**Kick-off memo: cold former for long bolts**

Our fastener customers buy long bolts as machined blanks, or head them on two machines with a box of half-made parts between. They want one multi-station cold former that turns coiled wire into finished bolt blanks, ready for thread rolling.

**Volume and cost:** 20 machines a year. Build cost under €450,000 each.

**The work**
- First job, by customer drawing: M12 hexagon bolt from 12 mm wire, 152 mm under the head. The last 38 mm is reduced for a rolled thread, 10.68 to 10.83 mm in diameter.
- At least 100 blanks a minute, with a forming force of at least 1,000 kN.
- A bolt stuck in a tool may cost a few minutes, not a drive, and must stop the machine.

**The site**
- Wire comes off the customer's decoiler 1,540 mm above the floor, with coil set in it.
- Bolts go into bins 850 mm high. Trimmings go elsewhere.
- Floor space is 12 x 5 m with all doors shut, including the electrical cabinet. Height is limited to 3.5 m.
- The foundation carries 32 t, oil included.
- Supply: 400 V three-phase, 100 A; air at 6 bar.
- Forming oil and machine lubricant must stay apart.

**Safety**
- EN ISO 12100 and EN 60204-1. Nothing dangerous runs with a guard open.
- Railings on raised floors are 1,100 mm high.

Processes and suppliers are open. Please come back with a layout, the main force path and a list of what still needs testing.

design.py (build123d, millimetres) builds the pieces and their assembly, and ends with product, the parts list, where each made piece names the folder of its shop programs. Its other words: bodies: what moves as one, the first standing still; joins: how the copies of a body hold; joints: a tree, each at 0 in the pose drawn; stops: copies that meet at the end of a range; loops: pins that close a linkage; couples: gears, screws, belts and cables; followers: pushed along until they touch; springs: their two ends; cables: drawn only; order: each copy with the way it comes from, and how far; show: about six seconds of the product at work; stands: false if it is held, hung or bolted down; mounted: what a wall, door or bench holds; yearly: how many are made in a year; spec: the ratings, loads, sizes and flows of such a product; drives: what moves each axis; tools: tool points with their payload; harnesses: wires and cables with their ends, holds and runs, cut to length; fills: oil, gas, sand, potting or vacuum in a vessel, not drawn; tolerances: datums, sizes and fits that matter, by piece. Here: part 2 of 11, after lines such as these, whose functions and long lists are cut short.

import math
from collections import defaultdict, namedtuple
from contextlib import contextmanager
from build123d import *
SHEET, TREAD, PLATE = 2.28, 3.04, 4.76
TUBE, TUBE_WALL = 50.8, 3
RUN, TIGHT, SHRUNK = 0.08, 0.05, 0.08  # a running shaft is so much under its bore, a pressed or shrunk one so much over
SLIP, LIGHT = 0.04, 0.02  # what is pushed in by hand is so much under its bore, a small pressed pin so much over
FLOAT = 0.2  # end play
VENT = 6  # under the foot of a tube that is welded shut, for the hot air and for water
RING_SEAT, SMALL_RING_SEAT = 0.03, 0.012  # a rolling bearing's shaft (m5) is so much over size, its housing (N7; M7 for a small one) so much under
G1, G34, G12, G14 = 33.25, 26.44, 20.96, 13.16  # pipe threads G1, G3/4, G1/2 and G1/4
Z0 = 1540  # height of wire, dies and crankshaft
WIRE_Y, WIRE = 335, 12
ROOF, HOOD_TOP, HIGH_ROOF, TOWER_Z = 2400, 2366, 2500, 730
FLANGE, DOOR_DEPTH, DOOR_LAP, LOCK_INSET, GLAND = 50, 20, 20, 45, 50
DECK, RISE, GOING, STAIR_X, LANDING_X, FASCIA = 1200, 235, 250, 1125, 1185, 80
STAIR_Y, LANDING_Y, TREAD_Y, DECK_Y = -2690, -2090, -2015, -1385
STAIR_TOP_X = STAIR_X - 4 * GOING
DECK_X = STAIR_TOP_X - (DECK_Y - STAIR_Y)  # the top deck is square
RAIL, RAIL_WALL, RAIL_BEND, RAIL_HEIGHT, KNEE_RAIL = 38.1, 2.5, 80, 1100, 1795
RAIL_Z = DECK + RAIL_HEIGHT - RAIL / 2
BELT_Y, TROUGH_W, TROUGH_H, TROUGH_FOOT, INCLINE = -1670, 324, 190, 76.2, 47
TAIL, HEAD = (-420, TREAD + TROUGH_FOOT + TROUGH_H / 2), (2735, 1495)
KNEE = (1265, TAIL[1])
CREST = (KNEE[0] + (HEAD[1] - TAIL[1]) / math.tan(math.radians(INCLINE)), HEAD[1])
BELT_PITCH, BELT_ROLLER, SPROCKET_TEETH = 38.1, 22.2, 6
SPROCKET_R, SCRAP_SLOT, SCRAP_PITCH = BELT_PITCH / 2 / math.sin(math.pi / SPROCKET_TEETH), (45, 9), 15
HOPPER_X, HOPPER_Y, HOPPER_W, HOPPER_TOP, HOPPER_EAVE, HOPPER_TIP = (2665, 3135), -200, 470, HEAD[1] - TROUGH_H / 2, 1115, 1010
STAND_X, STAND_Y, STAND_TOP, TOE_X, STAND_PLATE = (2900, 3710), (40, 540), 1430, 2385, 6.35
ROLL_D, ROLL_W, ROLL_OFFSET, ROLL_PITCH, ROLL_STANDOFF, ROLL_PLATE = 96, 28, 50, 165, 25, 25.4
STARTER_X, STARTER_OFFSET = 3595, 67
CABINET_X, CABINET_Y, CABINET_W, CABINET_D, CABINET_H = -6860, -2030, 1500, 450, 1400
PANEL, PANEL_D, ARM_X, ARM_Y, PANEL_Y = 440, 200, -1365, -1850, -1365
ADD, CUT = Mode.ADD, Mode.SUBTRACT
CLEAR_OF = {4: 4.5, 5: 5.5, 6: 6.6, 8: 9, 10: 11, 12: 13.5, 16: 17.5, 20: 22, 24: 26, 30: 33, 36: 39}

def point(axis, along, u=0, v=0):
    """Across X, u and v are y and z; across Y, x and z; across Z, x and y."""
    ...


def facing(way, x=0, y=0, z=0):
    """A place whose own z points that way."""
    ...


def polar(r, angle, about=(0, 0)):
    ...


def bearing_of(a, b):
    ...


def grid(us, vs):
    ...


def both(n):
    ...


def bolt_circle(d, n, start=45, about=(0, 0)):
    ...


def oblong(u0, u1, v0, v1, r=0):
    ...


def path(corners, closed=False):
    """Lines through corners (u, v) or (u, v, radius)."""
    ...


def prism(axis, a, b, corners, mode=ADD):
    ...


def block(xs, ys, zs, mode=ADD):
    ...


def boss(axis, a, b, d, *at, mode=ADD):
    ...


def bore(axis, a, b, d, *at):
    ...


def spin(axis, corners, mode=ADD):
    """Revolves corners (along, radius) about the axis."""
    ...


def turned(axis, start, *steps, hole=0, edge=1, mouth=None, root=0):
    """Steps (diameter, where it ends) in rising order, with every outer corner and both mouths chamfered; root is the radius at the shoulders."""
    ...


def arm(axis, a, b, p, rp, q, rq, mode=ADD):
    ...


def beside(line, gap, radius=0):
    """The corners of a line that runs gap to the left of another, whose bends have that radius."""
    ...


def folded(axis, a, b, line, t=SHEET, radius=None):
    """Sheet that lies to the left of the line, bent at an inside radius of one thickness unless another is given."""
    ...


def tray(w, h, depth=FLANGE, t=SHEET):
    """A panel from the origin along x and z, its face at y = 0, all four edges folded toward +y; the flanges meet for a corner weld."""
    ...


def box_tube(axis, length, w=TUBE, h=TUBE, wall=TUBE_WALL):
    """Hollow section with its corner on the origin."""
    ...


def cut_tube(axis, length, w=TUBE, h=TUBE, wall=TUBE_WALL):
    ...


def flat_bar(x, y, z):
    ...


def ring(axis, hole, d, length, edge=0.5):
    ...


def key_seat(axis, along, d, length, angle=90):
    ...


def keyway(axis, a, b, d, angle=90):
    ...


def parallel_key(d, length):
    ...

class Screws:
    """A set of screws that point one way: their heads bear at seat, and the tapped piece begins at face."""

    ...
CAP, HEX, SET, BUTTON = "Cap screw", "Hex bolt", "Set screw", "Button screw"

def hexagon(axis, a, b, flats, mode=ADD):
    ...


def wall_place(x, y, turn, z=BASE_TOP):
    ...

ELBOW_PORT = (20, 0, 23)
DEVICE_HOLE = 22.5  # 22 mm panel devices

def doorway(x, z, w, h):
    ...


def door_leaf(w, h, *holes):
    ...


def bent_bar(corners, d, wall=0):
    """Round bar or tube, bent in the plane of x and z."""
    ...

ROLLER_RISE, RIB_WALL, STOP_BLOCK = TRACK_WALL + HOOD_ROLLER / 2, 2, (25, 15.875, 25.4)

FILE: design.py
def make_gauge_fitting():
    reach, _, height = ELBOW_PORT
    with BuildPart() as fitting:  # an elbow, since the die hood slides past just behind it
        hexagon("Z", 0, 16, 19)
        block(both(7), both(7), (16, height + 7))
        boss("X", 7, reach, 12, (0, height))
        bore("Z", 0, 12, G14)
        bore("Z", 12, height, 4)
        bore("X", -3, reach, 6, (0, height))
    return fitting.part


# ---------------------------------------------------------------- control panel

SWIVEL_D, SWIVEL_BORE, SWIVEL_FLANGE, COLLAR_HOLE, ARM_WALL, SWIVEL_STOP = 54, 36, 20, 70, 4, 100
ARM_HOLE = 50  # wider than the pins' chamfered mouths, so that the cables meet no cut edge
ARM_TIES, TIE_HOLE = (ARM_Y + 150, PANEL_Y - 150), 6  # the ties are threaded from below
SWIVEL_SHOULDER = SWIVEL_FLANGE + TUBE + FLOAT
SWIVEL_THREAD = SWIVEL_SHOULDER + 2, SWIVEL_SHOULDER + 12
SWIVEL_SWING = 180 - math.degrees(math.atan(STOP_BLOCK[0] / 2 / SWIVEL_STOP) + math.asin(TUBE / math.hypot(STOP_BLOCK[0] / 2, SWIVEL_STOP)))
ARM_Z = ROOF - SHEET + SWIVEL_FLANGE  # its pin reaches down through the roof sheet, and turns in a collar in the header
PANEL_Z = ARM_Z + TUBE + SWIVEL_FLANGE
PANEL_LAP = SHEET + 0.02
PANEL_CASE = wall_place(ARM_X - PANEL_D / 2, PANEL_Y + PANEL / 2, 270, PANEL_Z)
PANEL_FACE = wall_place(ARM_X + PANEL_D / 2 + 5, PANEL_Y - PANEL / 2 - PANEL_LAP, 90, PANEL_Z - PANEL_LAP)
PANEL_COLUMNS = [50 + 57 * k for k in range(5)]
PANEL_BUTTONS, PANEL_LAMPS = grid(PANEL_COLUMNS, (75, 127, 179, 231)), grid(PANEL_COLUMNS, [325])
PANEL_STOP, PANEL_SCREEN, PANEL_COUNTERS = (362, 70), (368, 243), grid([362], (150, 335))
SCREEN_CUTOUT, COUNTER_CUTOUT, SCREEN_DEPTH, COUNTER_DEPTH = (92, 92), (92, 45), 33, 80
SCREEN_PLUGS = {"lower buttons": (12, -15, -32), "upper buttons": (12, -15, -12), "outputs": (12, -15, 8),  # poles and place on its back
                "supply": (3, -30, 30), "bus": (3, -10, 30), "beacon": (2, 12, 30)}
FACE_SCREWS = [Screws(BUTTON, 5, 10, way, PANEL_Y + s * (PANEL / 2 + PANEL_LAP), PANEL_Y + s * PANEL / 2, grid([ARM_X + PANEL_D / 2 - 11], (PANEL_Z + 60, PANEL_Z + PANEL - 60)))
               for s, way in ((-1, "+Y"), (1, "-Y"))]
BEACON = (ARM_X + 40, PANEL_Y - PANEL / 2 + 45)
BEACON_SCREWS = Screws(BUTTON, 5, 10, "-Z", PANEL_Z + PANEL + 5, PANEL_Z + PANEL, bolt_circle(50, 3, about=BEACON))


def make_swivel_pin():
    with BuildPart() as pin:  # both are welded to the arm, so that no edge turns against the cables; a lock nut is drawn up to its shoulder
        turned("Z", 0, (88, SWIVEL_FLANGE), (SWIVEL_D - 0.1, SWIVEL_SHOULDER), (GLAND, SWIVEL_THREAD[1]), hole=SWIVEL_BORE, edge=0.5, mouth=3)
        spin("Z", oblong(SWIVEL_SHOULDER, SWIVEL_THREAD[0], GLAND / 2 - 1.2, GLAND), CUT)  # thread relief
    return pin.part


def make_panel_arm():
    with BuildPart() as beam:
        box_tube("Y", PANEL_Y - ARM_Y + 120, 2 * TUBE, TUBE, ARM_WALL)
        bore("Z", 0, TUBE / 2, ARM_HOLE, (TUBE, 60))
        bore("Z", TUBE / 2, TUBE, ARM_HOLE, (TUBE, PANEL_Y - ARM_Y + 60))
        bore("Z", 0, ARM_WALL, TIE_HOLE, *[(TUBE + x, y - ARM_Y + 60) for x, y in grid(both((TIE_BRIDGE + TIE_HOLE) / 2), ARM_TIES)])
    return beam.part


def make_swivel_collar():
    return ring("Z", SWIVEL_D, 69.85, TUBE)


def make_panel_case():
    with BuildPart() as case:
        tray(PANEL, PANEL, PANEL_D)
        bore("Z", 0, SHEET, COLLAR_HOLE, (PANEL / 2, PANEL_D / 2))
        with Locations(PANEL_CASE.inverse()):
            for screws in (*FACE_SCREWS, BEACON_SCREWS):
                screws.tap(SHEET)
            bore("Z", PANEL_Z + PANEL - SHEET, PANEL_Z + PANEL, 12, BEACON)
    return case.part


def make_panel_face():
    with BuildPart() as face:
        tray(PANEL + 2 * PANEL_LAP, PANEL + 2 * PANEL_LAP, 26)
        bore("Y", 0, SHEET, DEVICE_HOLE, *PANEL_BUTTONS, *PANEL_LAMPS, PANEL_STOP)
        with BuildSketch(Plane.XZ):
            with Locations(PANEL_SCREEN):
                Rectangle(*SCREEN_CUTOUT)
            with Locations(*PANEL_COUNTERS):
                Rectangle(*COUNTER_CUTOUT)
        extrude(amount=-SHEET, mode=CUT)
        with Locations(PANEL_FACE.inverse()):
            for screws in FACE_SCREWS:
                screws.clear()
    return face.part


def panel_instrument(cutout, rim, depth):
    w, h = cutout
    with BuildPart() as instrument:
        prism("Z", 0, 6, oblong(*both(w / 2 + rim), *both(h / 2 + rim), 3))
        block(both(w / 2 - 0.3), both(h / 2 - 0.3), (-depth, 0))
        prism("Y", *both(h / 4), [(s * (w / 2 + out), z) for s in (1, -1) for out, z in ((0.5, -SHEET), (-0.3, -SHEET - 8))[::s]])  # spring clips
        block(both(w / 2 - 10), both(h / 2 - 10), (5, 6), CUT)
    return instrument.part


def make_touch_screen():
    return panel_instrument(SCREEN_CUTOUT, 4, SCREEN_DEPTH)


def make_counter():
    return panel_instrument(COUNTER_CUTOUT, 2, COUNTER_DEPTH)


def make_beacon():
    with BuildPart() as beacon:
        turned("Z", 0, (60, 5), (18, 95), (40, 159), (36, 161), (40, 205), edge=0.5)
        bore("Z", 0, 5, 5.5, *bolt_circle(50, 3))
    return beacon.part


# ---------------------------------------------------------------- platform

STEPS = [(STAIR_X - k * GOING, DECK - (4 - k) * RISE) for k in range(4)]  # nose and height of each tread
TIE, TIE_Z = 38.1, 65
RAIL_Y, LANDING_RAIL_Y, END_RAIL_X = STAIR_Y + 30, LANDING_Y + 25, LANDING_X - 30
RAIL_CORNER, RAIL_CREST, RAIL_END = (DECK_X + 30, RAIL_Z), (STAIR_TOP_X + 5, RAIL_Z), (STAIR_X - 45, 1385)
RAIL_SLOPE = (RAIL_END[1] - RAIL_Z) / (RAIL_END[0] - RAIL_CREST[0])
RAIL_POSTS = ((RAIL_CORNER[0] + STAIR_TOP_X - 55) / 2, STAIR_TOP_X - 55)
STAIR_BAY = (RAIL_END[0] - RAIL_POSTS[1]) / 3
STAIR_RAIL = [(RAIL_CORNER[0], DECK), (*RAIL_CORNER, RAIL_BEND), (*RAIL_CREST, RAIL_BEND), (*RAIL_END, RAIL_BEND), (RAIL_END[0], STEPS[0][1])]
LANDING_RAIL, END_RAIL = (185, 1150), (DECK_Y - 30 - RAIL_POSTS[1] + RAIL_POSTS[0], DECK_Y - 30)
REAR_RAIL = (RAIL_Y + 120, RAIL_Y + 120 + END_RAIL[1] - END_RAIL[0])  # a like hoop closes the top deck's rear edge, to past the corner of the drive housing


def make_top_deck():
    with BuildPart() as deck:
        tray(STAIR_TOP_X - DECK_X, DECK_Y - STAIR_Y, FASCIA, PLATE)
        bore("Y", 0, PLATE, VENT, *[(x - DECK_X, RAIL_Y - STAIR_Y) for x in (RAIL_CORNER[0], *RAIL_POSTS)], *[(RAIL_CORNER[0] - DECK_X, y - STAIR_Y) for y in REAR_RAIL])
    return deck.part


def make_landing_deck():
    with BuildPart() as deck:
        tray(LANDING_X - STAIR_TOP_X, DECK_Y - LANDING_Y, FASCIA, PLATE)
        feet = grid((*LANDING_RAIL, sum(LANDING_RAIL) / 2), [LANDING_RAIL_Y]) + grid([END_RAIL_X], END_RAIL)
        bore("Y", 0, PLATE, VENT, *[(x - STAIR_TOP_X, y - LANDING_Y) for x, y in feet])
    return deck.part


def make_tread():
    with BuildPart() as tread:
        tray(GOING + PLATE, TREAD_Y - STAIR_Y, FASCIA, PLATE)
    return tread.part


def leg(top):
    """It stands in the corner of a deck or tread, and ends short of the plate to clear the bends."""
    with BuildPart() as post:
        box_tube("Z", top - 2 * PLATE)
    return post.part


def make_deck_leg():
    return leg(DECK)


def make_first_leg():
    return leg(STEPS[0][1])


def make_second_leg():
    return leg(STEPS[1][1])


def make_third_leg():
    return leg(STEPS[2][1])


def make_fourth_leg():
    return leg(STEPS[3][1])


def make_long_tie():
    return cut_tube("X", STAIR_TOP_X - DECK_X - 2 * (PLATE + TUBE), TIE, TIE)


def make_stair_tie():
    return cut_tube("X", GOING - TUBE, TIE, TIE)


def make_stringer():
    toe, under, foot = DECK + 75, DECK - FASCIA, STEPS[0][1]
    with BuildPart() as plate:
        prism("Y", STAIR_Y - PLATE, STAIR_Y, [(DECK_X, toe, 5), (DECK_X, under - 170), (DECK_X + 55, under - 170), (DECK_X + 200, under), (-210, under),
                                              (830, foot - FASCIA), (STAIR_X, foot - FASCIA), (STAIR_X, foot + 15), (STAIR_TOP_X - 15, toe)])
    return plate.part


def make_deck_gusset():
    with BuildPart() as gusset:
        prism("X", 0, PLATE, [(0, 0), (-210, 0), (-210, -40), (0, -250)])
    return gusset.part


def railing(corners):
    with BuildPart() as rail:
        bent_bar(corners, RAIL, RAIL_WALL)
    return rail.part


def make_stair_rail():
    return railing(STAIR_RAIL)


def hoop(span):
    width, height = span[1] - span[0], RAIL_Z - DECK
    return [(0, 0), (0, height, RAIL_BEND), (width, height, RAIL_BEND), (width, 0)]


def make_landing_rail():
    return railing(hoop(LANDING_RAIL))


def make_end_rail():
    return railing(hoop(END_RAIL))


def coped_tube(length, top=None, bottom=None):
    """Rail tube along z between the axes of the tubes that it meets; top and bottom are how far these lean from square."""
    with BuildPart() as tube:
        boss("Z", 0 if bottom is None else -RAIL, length if top is None else length + RAIL, RAIL)
        bore("Z", -RAIL, length + RAIL, RAIL - 2 * RAIL_WALL)
        for z, lean, out in ((length, top, 1), (0, bottom, -1)):
            if lean is not None:
                with Locations(Location((0, 0, z), (0, lean, 0))):
                    block(both(2 * RAIL), both(RAIL), (-out * 8, out * 2 * RAIL), CUT)
                    bore("X", *both(2 * RAIL), RAIL + 0.1)
    return tube.part


STAIR_ANGLE = -math.degrees(math.atan(RAIL_SLOPE))


def stair_post(k):
    """Its place along x, and the height of the tread under it."""
    return RAIL_POSTS[1] + k * STAIR_BAY, STEPS[3 - k][1]


def stair_post_length(k):
    x, z = stair_post(k)
    return RAIL_Z + RAIL_SLOPE * (x - RAIL_CREST[0]) - z


def make_rail_post():
    return coped_tube(RAIL_Z - DECK, 0)


def make_upper_stair_post():
    return coped_tube(stair_post_length(1), STAIR_ANGLE)


def make_lower_stair_post():
    return coped_tube(stair_post_length(2), STAIR_ANGLE)


def make_deck_knee_rail():
    return coped_tube(RAIL_POSTS[1] - RAIL_POSTS[0], 0, 0)


def make_stair_knee_rail():
    return coped_tube(STAIR_BAY * math.hypot(1, RAIL_SLOPE), -STAIR_ANGLE, -STAIR_ANGLE)


def make_landing_knee_rail():
    return coped_tube((LANDING_RAIL[1] - LANDING_RAIL[0]) / 2, 0, 0)


# ---------------------------------------------------------------- gearmotor: IEC 90S B5 on a worm box 075, the box about its hollow shaft, the motor about its own

WORM_CENTRES, WORM_FOOT, WORM_FLANGE, WORM_HUB, WORM_RATIO = 75, 86, 112.5, 120, 60
WORM_SHAFT, BEARING_SHAFT = 28, 35
WORM_FEET = Screws(CAP, 10, 25, "-Z", 10 - WORM_FOOT, -WORM_FOOT, grid(both(60), both(45)))
WORM_BOLTS = Screws(CAP, 10, 25, "-X", -WORM_FLANGE + 10, -WORM_FLANGE - 11, bolt_circle(165, 4, about=(0, WORM_CENTRES)))
END_WASHER, WASHER_STEP = 6, 1
WORM_END = Screws(CAP, 10, 25, "+Y", -WORM_HUB / 2 - END_WASHER, -WORM_HUB / 2 + 2, [(0, 0)])
SMALL_MOTOR = Location((-WORM_FLANGE, 0, WORM_CENTRES), (0, 90, -90))


def make_worm_box():
    with BuildPart() as case:
        prism("Y", *both(32), oblong(-86, 86, -WORM_FOOT, 119, 12))
        for z in (-WORM_FOOT, 109):
            block(both(86), both(56), (z, z + 10))
        bore("Z", -WORM_FOOT, 119, 11.5, *WORM_FEET.at)
        boss("Y", *both(55), 104)
        boss("Y", *both(55), 20, *bolt_circle(115, 4))
        boss("Y", *both(58), 95)
        for side in (-1, 1):
            bore("Y", side * 43, side * 55, 6.8, *bolt_circle(115, 4))
        boss("X", -WORM_FLANGE, -84, 60, (0, WORM_CENTRES))
        boss("X", -WORM_FLANGE, 10 - WORM_FLANGE, 200, (0, WORM_CENTRES))
        bore("X", -WORM_FLANGE, 5 - WORM_FLANGE, 130, (0, WORM_CENTRES))
        bore("X", -WORM_FLANGE, 0, 32, (0, WORM_CENTRES))
        bore("X", 7.9 - WORM_FLANGE, 80, 36.1, (0, WORM_CENTRES))
        bore("Y", *both(15.1), 116)
        WORM_BOLTS.clear()
        bore("Y", *both(60), 45.1)
    return case.part


def make_worm_box_output():
    with BuildPart() as shaft:
        turned("Y", -WORM_HUB / 2, (45, -15), (113, 15), (45, WORM_HUB / 2), hole=28, edge=0.5)
        keyway("Y", *both(WORM_HUB / 2), 28)
    return shaft.part


def make_worm_box_worm():
    with BuildPart() as worm:
        turned("Z", 8, (36, 192.3), edge=0.5)
        bore("Z", 6, 51, 24)
        block(both(4), (0, 15.3), (6, 51), CUT)
    return worm.part


def finned_frame(d, front, back):
    with BuildSketch(Plane.XY.offset(back)) as fins:
        Circle(0.44 * d)
        with PolarLocations(0.45 * d, 24):
            Rectangle(0.1 * d, 0.02 * d)
    extrude(fins.sketch, front - back)


def fan_cowl(d, end):
    spin("Z", [(end, 0), (end, 0.51 * d, 0.05 * d), (end + 0.42 * d, 0.51 * d), (end + 0.42 * d, 0.48 * d), (end + 3, 0.48 * d, 0.03 * d), (end + 3, 0)])
    bore("Z", end, end + 3, 0.13 * d, *bolt_circle(0.62 * d, 12), *bolt_circle(0.3 * d, 6))


def make_small_motor():
    with BuildPart() as housing:
        finned_frame(174, -44, -188.4)
        turned("Z", -65, (167, -44), (137, -11), (200, 0), (130, 3.5), edge=0.5)
        bore("Z", -11, 0, 10, *bolt_circle(165, 4))
        prism("Y", 70, 134, oblong(-49, 49, -154, -56, 8))  # terminal box
        SMALL_MOTOR_ROOM.build()
        bore("Z", -190, 4, 24.1)
        fan_cowl(174, -258)
    return housing.part


def make_small_motor_shaft():
    with BuildPart() as shaft:
        turned("Z", -240, (120, -210), (24, 50))
        block(both(4), (0, 15), (8, 45))
    return shaft.part


def make_flange_bearing():
    with BuildPart() as housing:
        for ear in FLANGE_SCREWS.at:
            arm("Z", 0, 16, (0, 0), 45, ear, 15.5)
        spin("Z", [(16, 0), (16, 44.5), (34, 41.4), (34, 0)])
        bore("Z", 0, 34, 46.2)
        bore("Z", 9.95, 26.05, 62.1)
        bore("Z", 0, 16, 14, *FLANGE_SCREWS.at)
    return housing.part


def make_flange_bearing_insert():
    with BuildPart() as insert:
        turned("Z", 1.5, (46.1, 10), (62, 26), (46.1, 44.4), hole=35, edge=0.6)
        INSERT_SCREW.tap(7)
    return insert.part


FLANGE_SCREWS = Screws(HEX, 12, 25, "-Z", 16, 0, bolt_circle(130, 2))  # UCFL207
INSERT_SCREW = Screws(SET, 8, 8, "-Y", (BEARING_SHAFT - SLIP) / 2 + 8, 23.1, [(0, 39)])


def make_end_washer():
    with BuildPart() as washer:  # its step bears on a narrow hub, or lies in the bore of a wide one
        turned("Z", 0, (44, WASHER_STEP), (62, END_WASHER), hole=WORM_END.hole, edge=0.5)
    return washer.part


def make_key_8x7x50():
    return parallel_key(28, 50)


def make_key_10x8x32():
    return parallel_key(35, 32)


# ---------------------------------------------------------------- conveyor, drawn about its own middle in y

TROUGH_LINE = [(TAIL[0] - 110, TAIL[1]), KNEE, CREST, (HEAD[0] + 115, HEAD[1])]
TROUGH_IN, TROUGH_BEND, BELT_W = TROUGH_W / 2 - PLATE, 200, 305
BEARING_PAD, GEARBOX_SHELF = 9.53, 7.94
SHAFT_SEAT = TROUGH_W / 2 + BEARING_PAD
GEARBOX_Y = -(SHAFT_SEAT + 70 + WORM_HUB / 2)
SPROCKET_Y, SPROCKET_W, SPROCKET_HUB, SPROCKET_TIP, TOOTH_W, ROLLER_ROOM = 128, 46, 62, 92, 12, 6
SPROCKET_KEYS = [(y, BEARING_SHAFT, 32) for y in both(SPROCKET_Y)]
HEAD_KEYS = [(GEARBOX_Y, WORM_SHAFT, 50), *SPROCKET_KEYS]
SPROCKET_SCREW = Screws(SET, 8, 8, "+X", -(BEARING_SHAFT - SLIP) / 2 - 8, -SPROCKET_HUB / 2, [(-8, 0)])
TRAY_X, TRAY_W, TRAY_H, TROUGH_FEET = (-570, 2430), 456, 115, (-300, 1000)
POST_X, POST_TOP, STAND_TUBE, STAND_RAIL_Z, STAND_BAR_Z = 2330, 1245, 38.1, 175, 1105
HOPPER_V, HOPPER_CORNER, SPOUT = (sum(HOPPER_X) / 2, HOPPER_TIP), 8, (130, -13)  # the slide runs out under the gate in a spout: length and slope
SLIDE_EAVE, SLIDE_TIP = (HOPPER_X[0], HOPPER_EAVE + 4), (HOPPER_V[0] - 5, HOPPER_TIP + 4)
SLIDE_FALL, GATE_RISE = bearing_of(SLIDE_EAVE, SLIDE_TIP), bearing_of(HOPPER_V, (HOPPER_X[1] - HOPPER_CORNER, HOPPER_EAVE))
# The gate is the hopper's other slope, and holds the bolts back while the bin is changed. Its sizes count up that slope, from where its edge shuts on the slide
GATE_PLACE = Location(point("Y", HOPPER_Y + HOPPER_W / 2, *polar(TREAD, SLIDE_FALL + 90, polar(-4, SLIDE_FALL, SLIDE_TIP))), (0, -GATE_RISE, 0))
GATE_L, GATE_LIP, GATE_TRAVEL, GATE_PLAY, GATE_MOUTH = 288, (35, -60), 200, 1.5, 25  # the lip's length and fold; the front wall ends so far above the eave
GATE_RAIL, GATE_RAIL_X, GATE_RAIL_Z, GATE_GROOVE = 12.7, (40, 260), (-20, 11.75), (8, 4.5)
GATE_SPAN = HOPPER_W - 2 * (TREAD + GATE_RAIL)
GATE_STOP = Screws(BUTTON, 5, 10, "-Z", TREAD, TREAD, [(27.5, 0)])  # its tip meets the bar; taken out, it lets the gate be drawn
GATE_BAR, GATE_BAR_X, GATE_BAR_GAP = (31.75, 15.875), GATE_STOP.at[0][0] + GATE_STOP.d / 2 + GATE_TRAVEL, 2
GATE_KNOB, GATE_KNOB_Y, GATE_STUD = (100, 45), -160, (12, 24)
TAKE_UP, TAKE_UP_LEG, TRACK_BAR = 40, -122, 19.05
TAKE_UP_BOLTS = Screws(CAP, 10, 25, "-Z", 0, -BEARING_PAD, grid([-30], both(78)))
TAKE_UP_SCREW = Screws(HEX, 12, 100, "+X", TROUGH_LINE[0][0] - TAIL[0] - 100, TAKE_UP_LEG - BEARING_PAD, [(0, -55)])
BELT_T, BELT_PLATES, CLEAT, CLEAT_PITCH, TRACK_GAP = 8, 270, 20, 5 * BELT_PITCH, 1.5  # the cover clears the plates by 50 and the cleats by 30
TRACK_MIDDLE = SPROCKET_R + BELT_ROLLER / 2 + TRACK_GAP + TRACK_BAR / 2  # of the outer track, from the trough's line
COVER_X = 30  # the cover begins at the part chute, out of reach under the platform
COVER_LUGS = [Location(point("Y", 0, *at), (0, -slope, 0)) * Pos(0, 0, TROUGH_H / 2) for at, slope in
              (((COVER_X + 150, TAIL[1]), 0), (polar(470, INCLINE, KNEE), INCLINE), ((HEAD[0] - 20, HEAD[1]), 0))]
COVER_SCREW, COVER_SLOT = Screws(BUTTON, 5, 10, "-Z", 0, -SHEET, [(0, 0)]), 2  # the cover's slots let it lie so far off either way
TRACK_BOLT_PLACES = [polar(290 + 360 * k, INCLINE, polar(TRACK_MIDDLE, INCLINE + 90, KNEE)) for k in range(3)]
TRACK_BOLTS = [Screws(CAP, 10, 25, way, side * TROUGH_W / 2, side * TROUGH_IN, TRACK_BOLT_PLACES) for way, side in (("+Y", -1), ("-Y", 1))]
SWITCH_BOX = Location((2225, -TROUGH_W / 2, 1240), (90, 0, INCLINE))
SWITCH_BOX_SCREWS = Screws(BUTTON, 5, 10, "-Z", 4, 0, grid(both(88), [-20]))


def make_trough_side():
    with BuildPart() as side:
        prism("Y", 0, PLATE, beside(TROUGH_LINE, -TROUGH_H / 2, TROUGH_BEND) + beside(TROUGH_LINE, TROUGH_H / 2, TROUGH_BEND)[::-1])
        for x in TROUGH_FEET:  # it stands on these in the drip tray
            block((x, x + 2 * TROUGH_FOOT), (0, PLATE), (TREAD, TAIL[1]))
        bore("Y", 0, PLATE, 50, HEAD)
        bore("Y", 0, PLATE, TRACK_BOLTS[0].hole, *TRACK_BOLT_PLACES)
        arm("Y", 0, PLATE, TAIL, 25, (TAIL[0] - TAKE_UP, TAIL[1]), 25, CUT)
        with Locations(facing("-Y", *point("Y", -BEARING_PAD, *TAIL))):
            TAKE_UP_BOLTS.tap(PLATE)
        with Locations(Pos(0, TROUGH_W / 2, 0) * SWITCH_BOX):
            SWITCH_BOX_SCREWS.tap(PLATE)
    return side.part


def make_trough_floor():
    line, x, top = [TROUGH_LINE[0], KNEE, CREST, (HOPPER_X[0], HEAD[1])], TROUGH_LINE[0][0], TAIL[1] + TROUGH_H / 2
    under, over = (beside(line, up - TROUGH_H / 2, TROUGH_BEND) for up in (0, TREAD))
    with BuildPart() as floor:  # folded up to close the tail
        prism("Y", *both(TROUGH_IN), [(x, top), (x, under[0][1], 2 * TREAD), *under[1:], *over[:0:-1], (x + TREAD, over[0][1], TREAD), (x + TREAD, top)])
        bore("Z", 0, TAIL[1], 8, *grid(range(0, KNEE[0] - 300, 300), both(80)))  # what drips off the bolts runs into the tray
    return floor.part


def make_trough_cover():
    line = [(COVER_X, TAIL[1]), *TROUGH_LINE[1:]]
    with BuildPart() as cover:
        prism("Y", *both(TROUGH_IN), beside(line, TROUGH_H / 2 - SHEET, TROUGH_BEND) + beside(line, TROUGH_H / 2, TROUGH_BEND)[::-1])
        with BuildSketch(*map(Plane, COVER_LUGS)), Locations(*grid([0], both(TROUGH_IN - TRACK_BAR / 2))):
            SlotCenterToCenter(2 * COVER_SLOT, COVER_SCREW.hole)
        extrude(amount=-SHEET, mode=CUT)
    return cover.part


def track_line(r):
    """A hairpin round the head shaft and along both runs of the belt, so far from the trough's line."""
    line = [(TAIL[0] + 90, TAIL[1]), KNEE, CREST, (HEAD[0] + r, HEAD[1])]
    upper, lower = beside(line, r, TROUGH_BEND), beside(line, -r, TROUGH_BEND)
    return [*upper[:-1], (*upper[-1][:2], r), (*lower[-1][:2], r), *lower[-2::-1]]


def belt_loop(r, short=0):
    """The same, closed round both shafts, or round centres that lie so far short of them."""
    line = [(TAIL[0] + short - r, TAIL[1]), KNEE, CREST, (HEAD[0] - short + r, HEAD[1])]
    return [(u, v, bend or r) for u, v, bend in beside(line, -r, TROUGH_BEND) + beside(line, r, TROUGH_BEND)[::-1]]


def make_belt_track():
    with BuildPart() as track:  # inside the belt: it carries the loaded run, and holds the return run down at the knee
        prism("Y", *both(TRACK_BAR / 2), belt_loop(SPROCKET_R - BELT_ROLLER / 2 - 0.5, SPROCKET_TIP))
        with Locations(SWITCH_BOX):
            bore("Z", 0, -TROUGH_W, SWITCH_BOX_SCREWS.hole, *SWITCH_BOX_SCREWS.at)  # for the tips of the switch's screws
    return track.part


def make_hold_down_track():
    with BuildPart() as track:  # outside the belt: it holds the loaded run down at the knee, and carries the return run
        prism("Y", *both(TRACK_BAR / 2), track_line(TRACK_MIDDLE - TRACK_BAR / 2) + track_line(TRACK_MIDDLE + TRACK_BAR / 2)[::-1])
        bore("Y", *both(TRACK_BAR / 2), TRACK_BOLTS[0].d, *TRACK_BOLT_PLACES)
        with Locations(*COVER_LUGS):  # the cover is screwed to these
            block(both(20), both(TRACK_BAR / 2), (TRACK_MIDDLE - TROUGH_H / 2, -SHEET))
            COVER_SCREW.tap()
    return track.part


def make_bearing_pad():
    with BuildPart() as pad:
        prism("Z", -BEARING_PAD, 0, oblong(*both(66), *both(66), 8))
        bore("Z", -BEARING_PAD, 0, 50)
        FLANGE_SCREWS.tap(BEARING_PAD)
    return pad.part


def make_take_up_plate():
    outer = TAKE_UP_LEG - BEARING_PAD
    with BuildPart() as plate:  # the screw in its leg bears on the trough's end and draws the tail bearing back
        folded("Y", *both(TROUGH_H / 2), [(66, 0), (outer, 0), (outer, -80)], BEARING_PAD, 12)
        for side in (-1, 1):
            block((outer, -65), (side * 40, side * TROUGH_H), (-80, 0), CUT)
        for x, y in TAKE_UP_BOLTS.at:
            arm("Z", -BEARING_PAD, 0, (x, y), CLEAR_OF[10] / 2, (x + TAKE_UP, y), CLEAR_OF[10] / 2, CUT)
        bore("Z", -BEARING_PAD, 0, 50)
        FLANGE_SCREWS.tap(BEARING_PAD)
        TAKE_UP_SCREW.tap(BEARING_PAD)
    return plate.part

def make_steel_belt():
    face, rollers = SPROCKET_R + BELT_T / 2, []
    for side in (1, -1):  # the rollers that lie in the wheels' teeth are left out
        run = path(beside([TAIL, KNEE, CREST, HEAD], side * SPROCKET_R, TROUGH_BEND))
        links = round(run.length / BELT_PITCH)
        rollers += [tuple(run @ (k / links))[:2] for k in range(2, links - 1)]
    cleats = [Location((TAIL[0] + CLEAT_PITCH * k, 0, TAIL[1])) for k in range(1, 9)]
    cleats += [Location(point("Y", 0, *polar(CLEAT_PITCH * k - 20, INCLINE, KNEE)), (0, -INCLINE, 0)) for k in range(1, 10)]
    with BuildPart() as belt:  # hinged plates with side wings, and a roller on each end of every hinge pin
        prism("Y", *both(BELT_PLATES / 2), belt_loop(face))
        for side in (-1, 1):
            prism("Y", side * (BELT_PLATES / 2 - 2.5), side * BELT_PLATES / 2, belt_loop(face + CLEAT))
        with Locations(*cleats, (HEAD[0] - 100, 0, HEAD[1])):
            Box(4, BELT_PLATES - 10, 2 * (face + CLEAT))
        prism("Y", *both(BELT_PLATES / 2), belt_loop(SPROCKET_HUB / 2 + 0.1), CUT)  # between their hinges the plates lie on the wheels' hubs
        for side in (-1, 1):
            boss("Y", side * BELT_PLATES / 2, side * BELT_W / 2, BELT_ROLLER, *rollers)
    return belt.part


def belt_wheel_blank():
    turned("Y", -SPROCKET_W / 2, (SPROCKET_HUB, SPROCKET_W / 2 - TOOTH_W), (SPROCKET_TIP, SPROCKET_W / 2), hole=BEARING_SHAFT)


def make_belt_wheel():
    seat = BELT_ROLLER / 2 + 0.1
    with BuildPart() as wheel:  # its teeth stand past the middle of the belt's rollers
        belt_wheel_blank()
        for way in range(90, 450, 360 // SPROCKET_TEETH):
            arm("Y", SPROCKET_W / 2 - TOOTH_W - ROLLER_ROOM, SPROCKET_W, polar(SPROCKET_R, way), seat, polar(SPROCKET_R + 20, way), seat + 15, CUT)
        keyway("Y", *both(SPROCKET_W), BEARING_SHAFT)
        SPROCKET_SCREW.tap(SPROCKET_HUB / 2)
    return wheel.part


def make_head_shaft():
    with BuildPart() as shaft:
        turned("Y", GEARBOX_Y - WORM_HUB / 2 + 2, (WORM_SHAFT, GEARBOX_Y + WORM_HUB / 2), (BEARING_SHAFT - SLIP, SHAFT_SEAT + 48))
        for seat in HEAD_KEYS:
            key_seat("Y", *seat)
        with Locations((0, GEARBOX_Y, 0)):
            WORM_END.tap()
    return shaft.part


def make_tail_shaft():
    with BuildPart() as shaft:
        turned("Y", -SHAFT_SEAT - 46, (BEARING_SHAFT - SLIP, SHAFT_SEAT + 46))
        for seat in SPROCKET_KEYS:
            key_seat("Y", *seat)
    return shaft.part


def make_gearbox_shelf():
    with BuildPart() as shelf:
        prism("Z", -WORM_FOOT - GEARBOX_SHELF, -WORM_FOOT, [(-85, -60, 10), (85, -60, 10), (85, -GEARBOX_Y - TROUGH_W / 2), (-85, -GEARBOX_Y - TROUGH_W / 2)])
        WORM_FEET.tap(GEARBOX_SHELF)
    return shelf.part


def make_drip_tray():
    with BuildPart() as pan:
        tray(TRAY_X[1] - TRAY_X[0], TRAY_W, TRAY_H, TREAD)
    return pan.part


def make_conveyor_post():
    return cut_tube("Z", POST_TOP - TREAD, STAND_TUBE, STAND_TUBE)


def make_conveyor_bar():
    return cut_tube("Y", TROUGH_W, STAND_TUBE, STAND_TUBE)


def make_hopper():
    x0, x1 = HOPPER_X
    y0, y1 = HOPPER_Y, HOPPER_Y + HOPPER_W
    with BuildPart() as hood:
        folded("Z", HOPPER_TIP, HOPPER_TOP, [(x0, y0), (x1, y0), (x1, y1), (x0 + 55, y1)], TREAD)  # the far side is shorter, to clear the brake's ram
        for side, eave in ((x0, x0 + HOPPER_CORNER), (x1, x1 - HOPPER_CORNER)):
            prism("Y", y0, y1, [(side, HOPPER_EAVE), (eave, HOPPER_EAVE), HOPPER_V, (side, HOPPER_TIP - 1)], CUT)
        block((x1 - HOPPER_CORNER, x1), (y0, y1), (HOPPER_EAVE, HOPPER_EAVE + GATE_MOUTH), CUT)
    return hood.part


def make_hopper_slide():
    x0, eave = SLIDE_EAVE
    with BuildPart() as slide:
        folded("Y", HOPPER_Y + TREAD, HOPPER_Y + HOPPER_W - TREAD, [(x0 + 60, HOPPER_TOP), (x0, HOPPER_TOP), SLIDE_EAVE, SLIDE_TIP, polar(*SPOUT, SLIDE_TIP)], TREAD)
        with BuildSketch(Plane(Location((x0, HOPPER_Y + HOPPER_W / 2, eave), (0, -SLIDE_FALL, 0)))):  # the trimmings drop through into a tub of their own
            for row in range(3):
                with Locations((40 + row * (SCRAP_SLOT[0] + 8), 0)), GridLocations(0, SCRAP_PITCH, 1, 27 - row % 2):
                    SlotOverall(*SCRAP_SLOT)
        extrude(amount=TREAD, mode=CUT)
    return slide.part


def make_hopper_gate():
    width = GATE_SPAN + 2 * (GATE_GROOVE[0] - GATE_PLAY)
    with BuildPart() as gate:  # it is drawn by its lip
        folded("Y", *both(width / 2), [(0, 0), (GATE_L, 0), polar(*GATE_LIP, (GATE_L, 0))], TREAD)
        GATE_STOP.tap(TREAD)
    return gate.part


def make_gate_rail():
    length = both((GATE_RAIL_X[1] - GATE_RAIL_X[0]) / 2)
    with BuildPart() as rail:  # the gate runs in its groove
        block(length, (0, GATE_RAIL), GATE_RAIL_Z)
        block(length, (0, GATE_GROOVE[0]), (0, GATE_GROOVE[1]), CUT)
    return rail.part


def make_gate_bar():
    width, thick = GATE_BAR
    with BuildPart() as bar:
        block((0, width), both(GATE_SPAN / 2), (-thick, 0))
        bore("Z", -thick, 0, GATE_STUD[0], (width / 2, GATE_KNOB_Y))
    return bar.part


def make_gate_knob():
    (d, height), (stud, length) = GATE_KNOB, GATE_STUD
    with BuildPart() as knob:  # its stud presses the gate up in its grooves
        spin("Z", [(-length, 0), (-length, stud / 2), (0, stud / 2), (0, 0.22 * d), (height / 2, d / 2, 3), (height, d / 2, 5), (height, 0)])
        bore("Z", 0, height, 0.3 * d, *bolt_circle(1.16 * d, 6))
    return knob.part


def make_conveyor_switch():
    with BuildPart() as box:
        prism("Z", 0, 4, oblong(-98, 98, -50, 50, 12))
        prism("Z", 4, 70, oblong(-78, 78, -50, 50, 12))
        boss("Z", 70, 78, 24, (-35, 0), (15, 0))
        BELT_SWITCH_IN.build()
        BELT_SWITCH_OUT.build()
        SWITCH_BOX_SCREWS.clear()
    return box.part


# ---------------------------------------------------------------- straightener

STAND_FOOT, STAND_LID, TOE_Z, POCKET = 15.88, 19.05, 455, (140, 100)
POCKETS = (STAND_X[0], STAND_X[1] - POCKET[0] - 15)
STAND_DOOR, STAND_ENTRY, HOSE_EXITS, REAR_ENTRY = (3020, 385, 600, 935), (3480, 60), grid((3420, 3460), [1330]), 32
STAND_LOCK = (STAND_DOOR[2] - LOCK_INSET, 545)
UPPER_ROLLS, LOWER_ROLLS = (2380, 2572.5, 2572.5 + ROLL_PITCH), (2380, *(2490 + k * ROLL_PITCH for k in range(3)))
NEAR_ROLLS, FAR_ROLLS = [2975 + k * ROLL_PITCH for k in range(4)], [2975 + (k + 0.5) * ROLL_PITCH for k in range(3)]
# Each bank: x along the wire, y toward its sliding rolls, z out of its plate's face
UPRIGHT_BANK, FLAT_BANK = Location((0, WIRE_Y + ROLL_STANDOFF, Z0), (90, 0, 0)), Location((0, WIRE_Y, Z0 - ROLL_STANDOFF), (0, 0, 180))
SLIDE_W, SLIDE_L, BANK_EDGE = 36, 44, 128
ROLL_SEAT = 47 - SMALL_RING_SEAT  # for a 6204
ROLL_SCREW = Screws(HEX, 20, 55, "-Z", ROLL_STANDOFF + 7, 0, [(0, 0)])
ROLL_ADJUSTER = Screws(HEX, 12, 100, "-Y", SLIDE_L / 2 + 100, BANK_EDGE - ROLL_OFFSET, [(0, -ROLL_PLATE / 2)])
RISER, RISER_X, RISER_Y, RISER_H = 12.7, (2990, 3510), (-120, 90), Z0 - ROLL_STANDOFF - ROLL_PLATE - STAND_TOP
STARTER = (STARTER_X, WIRE_Y - STARTER_OFFSET)
STARTER_BOX = Location((*STARTER, 1240), (90, 0, 0))  # inside the stand
CLAMP_Y, CLAMP_WALL_Y, CLAMP_Z, CLAMP_STROKE = WIRE_Y + ROLL_OFFSET, WIRE_Y + 150, STAND_TOP + 60, 25
CLAMP_SCREWS = Screws(CAP, 10, 25, "-Z", STAND_TOP + 12, STAND_TOP, grid((STARTER_X - 52, STARTER_X + 52), (CLAMP_Y - 25, CLAMP_Y + 70)))
CLAMP_WAYS, PISTON_HOLE, PISTON_THREAD = ((40, 20), (28, 40)), 30, (20, 1.5)  # a way: half its width, and its height
CLAMP_CYLINDER = facing("-Y", STARTER_X, CLAMP_WALL_Y + 20, CLAMP_Z)
STOP_STATION, STARTER_SWITCH = facing("-Y", 3665, STAND_Y[0], 1375), facing("-Y", 3668, STAND_Y[0], 1075)
STATION_SCREWS = Screws(BUTTON, 5, 10, "-Z", 4, 0, [(-22, -24), (22, 24)])
SWITCH_SCREWS = Screws(BUTTON, 5, 10, "-Z", 4, 0, list(zip(both(25), both(72))))  # beside the gland


def make_stand_foot():
    with BuildPart() as foot:
        block((TOE_X, STAND_X[1]), STAND_Y, (0, STAND_FOOT))
        bore("Z", 0, STAND_FOOT, 22, *grid([x + POCKET[0] / 2 for x in POCKETS], (STAND_Y[0] + 45, STAND_Y[1] - 45)))  # for anchors
    return foot.part


def stand_side():
    notches = [c for x in POCKETS for c in ((x, STAND_FOOT), (x, POCKET[1]), (x + POCKET[0], POCKET[1]), (x + POCKET[0], STAND_FOOT))]
    prism("Y", 0, STAND_PLATE, [(TOE_X, STAND_FOOT), *notches, (STAND_X[1], STAND_FOOT), (STAND_X[1], STAND_TOP - STAND_LID),
                                (STAND_X[0], STAND_TOP - STAND_LID), (STAND_X[0], TOE_Z), (TOE_X, 45)])


def make_stand_near_side():
    with BuildPart() as side:
        stand_side()
        doorway(*STAND_DOOR)
        for place, screws in ((STOP_STATION, STATION_SCREWS), (STARTER_SWITCH, SWITCH_SCREWS)):
            with Locations(Pos(0, -STAND_Y[0], 0) * place):
                screws.tap(STAND_PLATE)
        bore("Y", 0, STAND_PLATE, REAR_ENTRY, (STARTER_SWITCH.position.X, STARTER_SWITCH.position.Z))  # cables enter the switch from behind
    return side.part


def make_stand_far_side():
    with BuildPart() as side:
        stand_side()
        bore("Y", 0, STAND_PLATE, GLAND, STAND_ENTRY)  # tapped for the conduit's gland
        bore("Y", 0, STAND_PLATE, 14, *HOSE_EXITS)  # for the bulkhead unions of the clamp's hoses
    return side.part


def make_stand_end():
    return flat_bar(STAND_PLATE, STAND_Y[1] - STAND_Y[0] - 2 * STAND_PLATE, STAND_TOP - STAND_LID - STAND_FOOT)


def make_stand_toe():
    with BuildPart() as toe:
        folded("Y", STAND_Y[0] + STAND_PLATE, STAND_Y[1] - STAND_PLATE, [(STAND_X[0], STAND_TOP - STAND_LID), (STAND_X[0], TOE_Z), (TOE_X, 45), (TOE_X, STAND_FOOT)], TREAD)
    return toe.part


def make_anchor_pocket():
    with BuildPart() as pocket:
        folded("X", -5, POCKET[0] + 5, [(85, STAND_FOOT), (85, POCKET[1] + 5), (0, POCKET[1] + 5)], TREAD)
    return pocket.part


def make_stand_lid():
    with BuildPart() as lid:
        block(STAND_X, STAND_Y, (STAND_TOP - STAND_LID, STAND_TOP))
        bore("Z", 0, STAND_TOP, 50, STARTER)
        with Locations((*STARTER, STAND_TOP)):
            FLANGE_SCREWS.tap(STAND_LID)
        CLAMP_SCREWS.tap(STAND_LID)
    return lid.part


def make_stand_door():
    return door_leaf(*STAND_DOOR[2:], STAND_LOCK)


def roll_seats(sliding, fixed):
    for x in sliding:
        prism("Z", -ROLL_PLATE, 0, oblong(x - SLIDE_W / 2, x + SLIDE_W / 2, ROLL_OFFSET - SLIDE_L / 2 - 14, ROLL_OFFSET + SLIDE_L / 2 + 22, 6), CUT)
    with Locations(*[(x, ROLL_OFFSET, 0) for x in sliding]):
        ROLL_ADJUSTER.tap(40)
    bore("Z", -ROLL_PLATE, 0, ROLL_SCREW.d, *grid(fixed, [-ROLL_OFFSET]))


def make_upright_roll_plate():
    low = STAND_TOP - Z0
    with BuildPart() as plate:
        prism("Z", -ROLL_PLATE, 0, [(2325, low, 15), (RISER_X[0], low), (RISER_X[0], 20), (2855, BANK_EDGE, 20), (2325, BANK_EDGE, 15)])
        roll_seats(UPPER_ROLLS, LOWER_ROLLS)
    return plate.part


def make_flat_roll_plate():
    x, y = -RISER_X[0] - 2, 2 - ROLL_STANDOFF  # the notch clears the upright plate
    with BuildPart() as plate:
        prism("Z", -ROLL_PLATE, 0, [(-RISER_X[1], -110), (x, -110), (x, y), (-STAND_X[0], y), (-STAND_X[0], BANK_EDGE), (-RISER_X[1], BANK_EDGE)])
        roll_seats([-x for x in NEAR_ROLLS], [-x for x in FAR_ROLLS])
    return plate.part


def make_roll_plate_riser():
    return flat_bar(RISER_X[1] - RISER_X[0], RISER, RISER_H)


def make_roll_slide():
    with BuildPart() as slide:  # the roll's bolt clamps it to the plate
        block(both(28), both(SLIDE_L / 2), (-ROLL_PLATE - 10, -ROLL_PLATE))
        block(both((SLIDE_W - 0.1) / 2), both(SLIDE_L / 2), (-ROLL_PLATE, -0.5))
        bore("Z", -40, 0, ROLL_SCREW.d)
    return slide.part


def make_roll_spacer():
    with BuildPart() as spacer:
        turned("Z", 0, (62, 8), (28, ROLL_STANDOFF - 7), hole=20.5, edge=0.5)
    return spacer.part


def wire_groove(axis, along, centres):
    """A groove for the wire, whose middle runs that far from the roll's axis."""
    with Locations(facing("+" + axis, *point(axis, along))):
        Torus(centres, WIRE / 2, mode=CUT)


def make_straightening_roll():
    with BuildPart() as roll:
        turned("Z", -ROLL_W / 2, (ROLL_D, ROLL_W / 2), hole=41)
        bore("Z", -7, ROLL_W / 2, ROLL_SEAT)
        wire_groove("Z", 0, ROLL_OFFSET)
    return roll.part


def make_roll_bearing_outer():
    return ring("Z", 28.8, 47, 14, 0.3)


def make_roll_bearing_inner():
    return ring("Z", 20, 28.7, 14, 0.3)


def make_entry_guide():
    with BuildPart() as guide:
        prism("X", -STAND_LID, 0, [(-45, 0), (45, 0), (45, 170, 25), (-45, 170, 25)])
        bore("X", -STAND_LID, 0, 24, (0, Z0 - STAND_TOP))
    return guide.part


def make_starter_bracket():
    with BuildPart() as plate:
        prism("Z", -WORM_FOOT - STAND_FOOT, -WORM_FOOT, oblong(-90, STAND_X[1] - STAND_PLATE - STARTER_X, -70, STAND_TOP - STAND_LID - STARTER_BOX.position.Z))
        WORM_FEET.tap(STAND_FOOT)
    return plate.part


STARTER_RISE = Z0 - STARTER_BOX.position.Z
STARTER_KEYS = [(y, WORM_SHAFT, 50) for y in (0, STARTER_RISE)]
STARTER_END = Screws(CAP, 10, 25, "-Y", STARTER_RISE + 30 + END_WASHER, STARTER_RISE + 28, [(0, 0)])


def make_starter_shaft():
    with BuildPart() as shaft:
        turned("Y", 2 - WORM_HUB / 2, (WORM_SHAFT, WORM_HUB / 2), (BEARING_SHAFT - SLIP, STARTER_RISE - 30), (WORM_SHAFT, STARTER_RISE + 28))
        for seat in STARTER_KEYS:
            key_seat("Y", *seat)
        WORM_END.tap()
        STARTER_END.tap()
    return shaft.part


def make_starter_roll():
    with BuildPart() as roll:
        turned("Y", -30, (60, -18), (2 * STARTER_OFFSET - 4, 18), (60, 30), hole=WORM_SHAFT)
        keyway("Y", -30, 30, WORM_SHAFT)
        wire_groove("Y", 0, STARTER_OFFSET)
    return roll.part


def make_clamp_guide():
    with BuildPart() as guide:
        block((STARTER_X - 65, STARTER_X + 65), (CLAMP_Y - 45, CLAMP_WALL_Y), (STAND_TOP, STAND_TOP + 40))
        block((STARTER_X - 65, STARTER_X + 65), (CLAMP_WALL_Y, CLAMP_WALL_Y + 20), (STAND_TOP, CLAMP_Z + 58))
        for half, top in CLAMP_WAYS:
            prism("Z", STAND_TOP, STAND_TOP + top, oblong(STARTER_X - half, STARTER_X + half, CLAMP_Y - 60, CLAMP_WALL_Y, 8), CUT)
        CLAMP_SCREWS.clear(28)
        with Locations(CLAMP_CYLINDER):
            bore("Z", 0, 20, PISTON_HOLE)
            CYLINDER_SCREWS.tap(20)
    return guide.part


def make_clamp_slide():
    with BuildPart() as slide:
        prism("Z", 0, 20 - RUN, oblong(*both(40 - RUN / 2), -35, 75, 9))
        prism("Z", 0, Z0 - ROLL_STANDOFF - STAND_TOP, oblong(*both(27.5), -35, 75, 9))
        with Locations((0, 0, Z0 - ROLL_STANDOFF - STAND_TOP)):
            ROLL_SCREW.tap()
        bore("Y", 45, 75, PISTON_THREAD[0], (0, CLAMP_Z - STAND_TOP))
    return slide.part


# Compact air cylinder 100 x 50: its front face on z = 0, the rod toward +z
CYLINDER_L, ROD_OUT = 117, 45
CYLINDER_SCREWS = Screws(CAP, 8, 130, "+Z", -CYLINDER_L, 0, grid(both(44.5), both(44.5)))


def make_air_cylinder():
    with BuildPart() as body:
        prism("Z", -CYLINDER_L, 0, oblong(*both(56.75), *both(56.75), 11))
        bore("Z", -CYLINDER_L, 0, 8.5, *CYLINDER_SCREWS.at)
        bore("Z", 21 - CYLINDER_L, 0, 25.1)
        hose_fitting(AIR_HOSE, *CYLINDER_PORTS)  # in its G1/8 ports
    return body.part


def make_air_cylinder_rod():
    with BuildPart() as rod:
        turned("Z", ROD_OUT - 105.5, (25, ROD_OUT), (20, ROD_OUT + 26), edge=0.5)
    return rod.part


def make_stop_station():
    with BuildPart() as box:
        prism("Z", 0, 53, oblong(-34, 34, -34, 34, 6))
        bore("Z", 6, 53, 22)
        block((-31, 0), both(17), (6, 45), CUT)
        with Locations(STATION_GLAND):
            gland(STOP_CONDUIT)
        STATION_SCREWS.clear(49)
    return box.part


def make_starter_switch():
    with BuildPart() as box:
        prism("Z", 0, 4, oblong(-36, 36, -80, 80, 6))
        prism("Z", 4, 55, oblong(-36, 36, -62, 62, 6))
        boss("Z", 55, 70, 40, (0, 25))
        block(both(SWITCH_ROOM[0]), both(59), (4, SWITCH_ROOM[1]), CUT)
        block(both(15), (19, 27), (24, SWITCH_ROOM[1]))  # through terminals
        boss("Z", -STAND_PLATE - 2, 0, REAR_ENTRY - GLAND_PLAY)  # its rear entry's bush lines the hole in the stand
        bore("Z", -STAND_PLATE - 2, 4, REAR_ENTRY - 4)
        with Locations(SWITCH_GLAND):
            gland(STOP_CONDUIT)
        SWITCH_SCREWS.clear()
    return box.part


# ---------------------------------------------------------------- electric cabinet

CABINET = wall_place(CABINET_X, CABINET_Y, 0, 0)  # its front lower left corner
CABINET_DOOR = (CABINET_W / 2 - 28, CABINET_H - 110)
CABINET_DOOR_Z = 90
CABINET_LOCKS = grid((CABINET_DOOR[0] - 2 * LOCK_INSET, 2 * LOCK_INSET), [CABINET_DOOR[1] - LOCK_INSET])
SWITCH_SHAFT, SWITCH_FORK = 8, 40
MAIN_SWITCH, SUPPLY_LAMP = (310, 1045 - CABINET_DOOR_Z), (310, 1255 - CABINET_DOOR_Z)
CABINET_SHELL = Location((CABINET_W, CABINET_D, 0), (0, 0, 180))
COOLER = (610, 1250, 30, 430, 375)
COOLER_SCREWS = Screws(CAP, 8, 20, "+Z", CABINET_H - SHEET, CABINET_H, grid((COOLER[0] + 40, COOLER[1] - 40), (COOLER[2] + 40, COOLER[3] - 80)))
MOUNTING_Y = CABINET_D - SHEET - 25
INVERTER, BREAKER = facing("-Y", 300, MOUNTING_Y, 850), facing("-Y", 1063, MOUNTING_Y, 1045)
UNIT_HOLE = 6.5  # the fixing holes of the inverter and the ducts
INVERTER_SCREWS = Screws(BUTTON, 5, 10, "-Z", 4, 0, grid(both(103), both(291.6)))
BREAKER_SCREWS = Screws(BUTTON, 5, 10, "-Z", 4, 0, grid([0], both(45)))
RAIL_FRAME, RAIL_ROWS, DUCT_ROWS = facing("-Y", 950, MOUNTING_Y), (720, 500, 290), (605, 395, 840)
BREAKER_PITCH, BUSBAR = 75, (-57, 30, 28, 44)  # the busbar's middle, under the breaker and off the plate; its height and depth
DIN_RAILS = [RAIL_FRAME * Pos(0, row) for row in RAIL_ROWS]
RAIL_DEVICES = ([("Power supply", 175), ("Controller", 280)],
                [*grid(["Motor breaker"], range(-325, 100, BREAKER_PITCH)), *grid(["Contactor"], range(125, 350, 50))], grid(["Terminal row"], (-87.5, 212.5)))
RAIL_SCREWS = Screws(BUTTON, 5, 10, "-Z", 1, 0, grid(both(380), [0]))
ROW_TERMINALS, ROW_PITCH, SAFETY_RELAY = 40, 6.2, (22.5, 100, 115)
RAIL_SIZES = {"Controller": (110, 100, 75), "Power supply": (85, 125, 130), "Contactor": (45, 77, 86), "Motor breaker": (54, 86, 75), "Terminal row": (ROW_TERMINALS * ROW_PITCH, 48, 47)}
SAFETY_RELAYS = [RAIL_SIZES["Controller"][0] / 2 + (k + 0.5) * SAFETY_RELAY[0] for k in range(2)]
DUCT, DUCT_SLOTS, DUCT_LANE, DUCT_BRIDGE, UPRIGHT_DUCT = 60, 25, 12, 7, (432, 760)
DUCTS = [*[RAIL_FRAME * Pos(0, row) for row in DUCT_ROWS], RAIL_FRAME * Pos(*UPRIGHT_DUCT) * Rot(0, 0, 90)]
EARTH_STUDS = {"inverter": ((305, 400), "+Z"), "machine": ((1280, 200), "-Z"), "mains": ((1345, 200), "-Z")}  # one lug each, which points that way
EARTH_STUD = Screws(HEX, 12, 25, "-Y", MOUNTING_Y + SHEET, MOUNTING_Y, [at for at, _ in EARTH_STUDS.values()])


def make_cabinet_shell():
    with BuildPart() as shell:
        tray(CABINET_W, CABINET_H, CABINET_D - SHEET)
        with Locations(CABINET_SHELL.inverse()):
            COOLER_SCREWS.clear()
            block((COOLER[0] + 90, COOLER[1] - 90), (COOLER[2] + 50, COOLER[3] - 90), (CABINET_H - 5, CABINET_H), CUT)
            with Locations(*CABINET_GLANDS.values()):
                bore("Z", -SHEET, 0, GLAND + GLAND_PLAY)
    return shell.part


def make_cabinet_front():
    with BuildPart() as front:
        prism("Y", 0, SHEET, oblong(0, CABINET_W, 0, CABINET_H, 3))
        for x in (25, CABINET_W - 25 - CABINET_DOOR[0]):  # both doors seal on the mullion between
            doorway(x, CABINET_DOOR_Z, *CABINET_DOOR)
    return front.part


def make_cabinet_door():
    return door_leaf(*CABINET_DOOR, CABINET_LOCKS[0])


def make_switch_door():
    return door_leaf(*CABINET_DOOR, CABINET_LOCKS[1], MAIN_SWITCH, SUPPLY_LAMP)


def make_main_switch_handle():
    with BuildPart() as handle:
        turned("Z", -SWITCH_FORK, (20, -22), (22, 0), (75, 14))
        prism("Z", 14, 42, oblong(-10, 10, -60, 36, 8))
        slot = SWITCH_SHAFT / 2 + 0.6  # its fork takes the breaker's shaft as the door shuts
        prism("Y", *both(11), [(side * x, z) for side in (1, -1) for x, z in ((slot + 3, -SWITCH_FORK), (slot, 4 - SWITCH_FORK), (slot, 14 - SWITCH_FORK))[::side]], CUT)
    return handle.part


def make_cabinet_cooler():
    x0, x1, y0, y1, height = COOLER
    with BuildPart() as cooler:
        prism("Z", CABINET_H, CABINET_H + height, oblong(x0, x1, y0, y1, 8))
        with Locations(*[((x0 + x1) / 2, y0, CABINET_H + 60 + 32 * k) for k in range(9)]):
            Box(x1 - x0 - 100, 12, 14, mode=CUT)  # louvres
        COOLER_SCREWS.tap()
    return cooler.part


MOUNTING_PLATE = Location((70, MOUNTING_Y, 140))
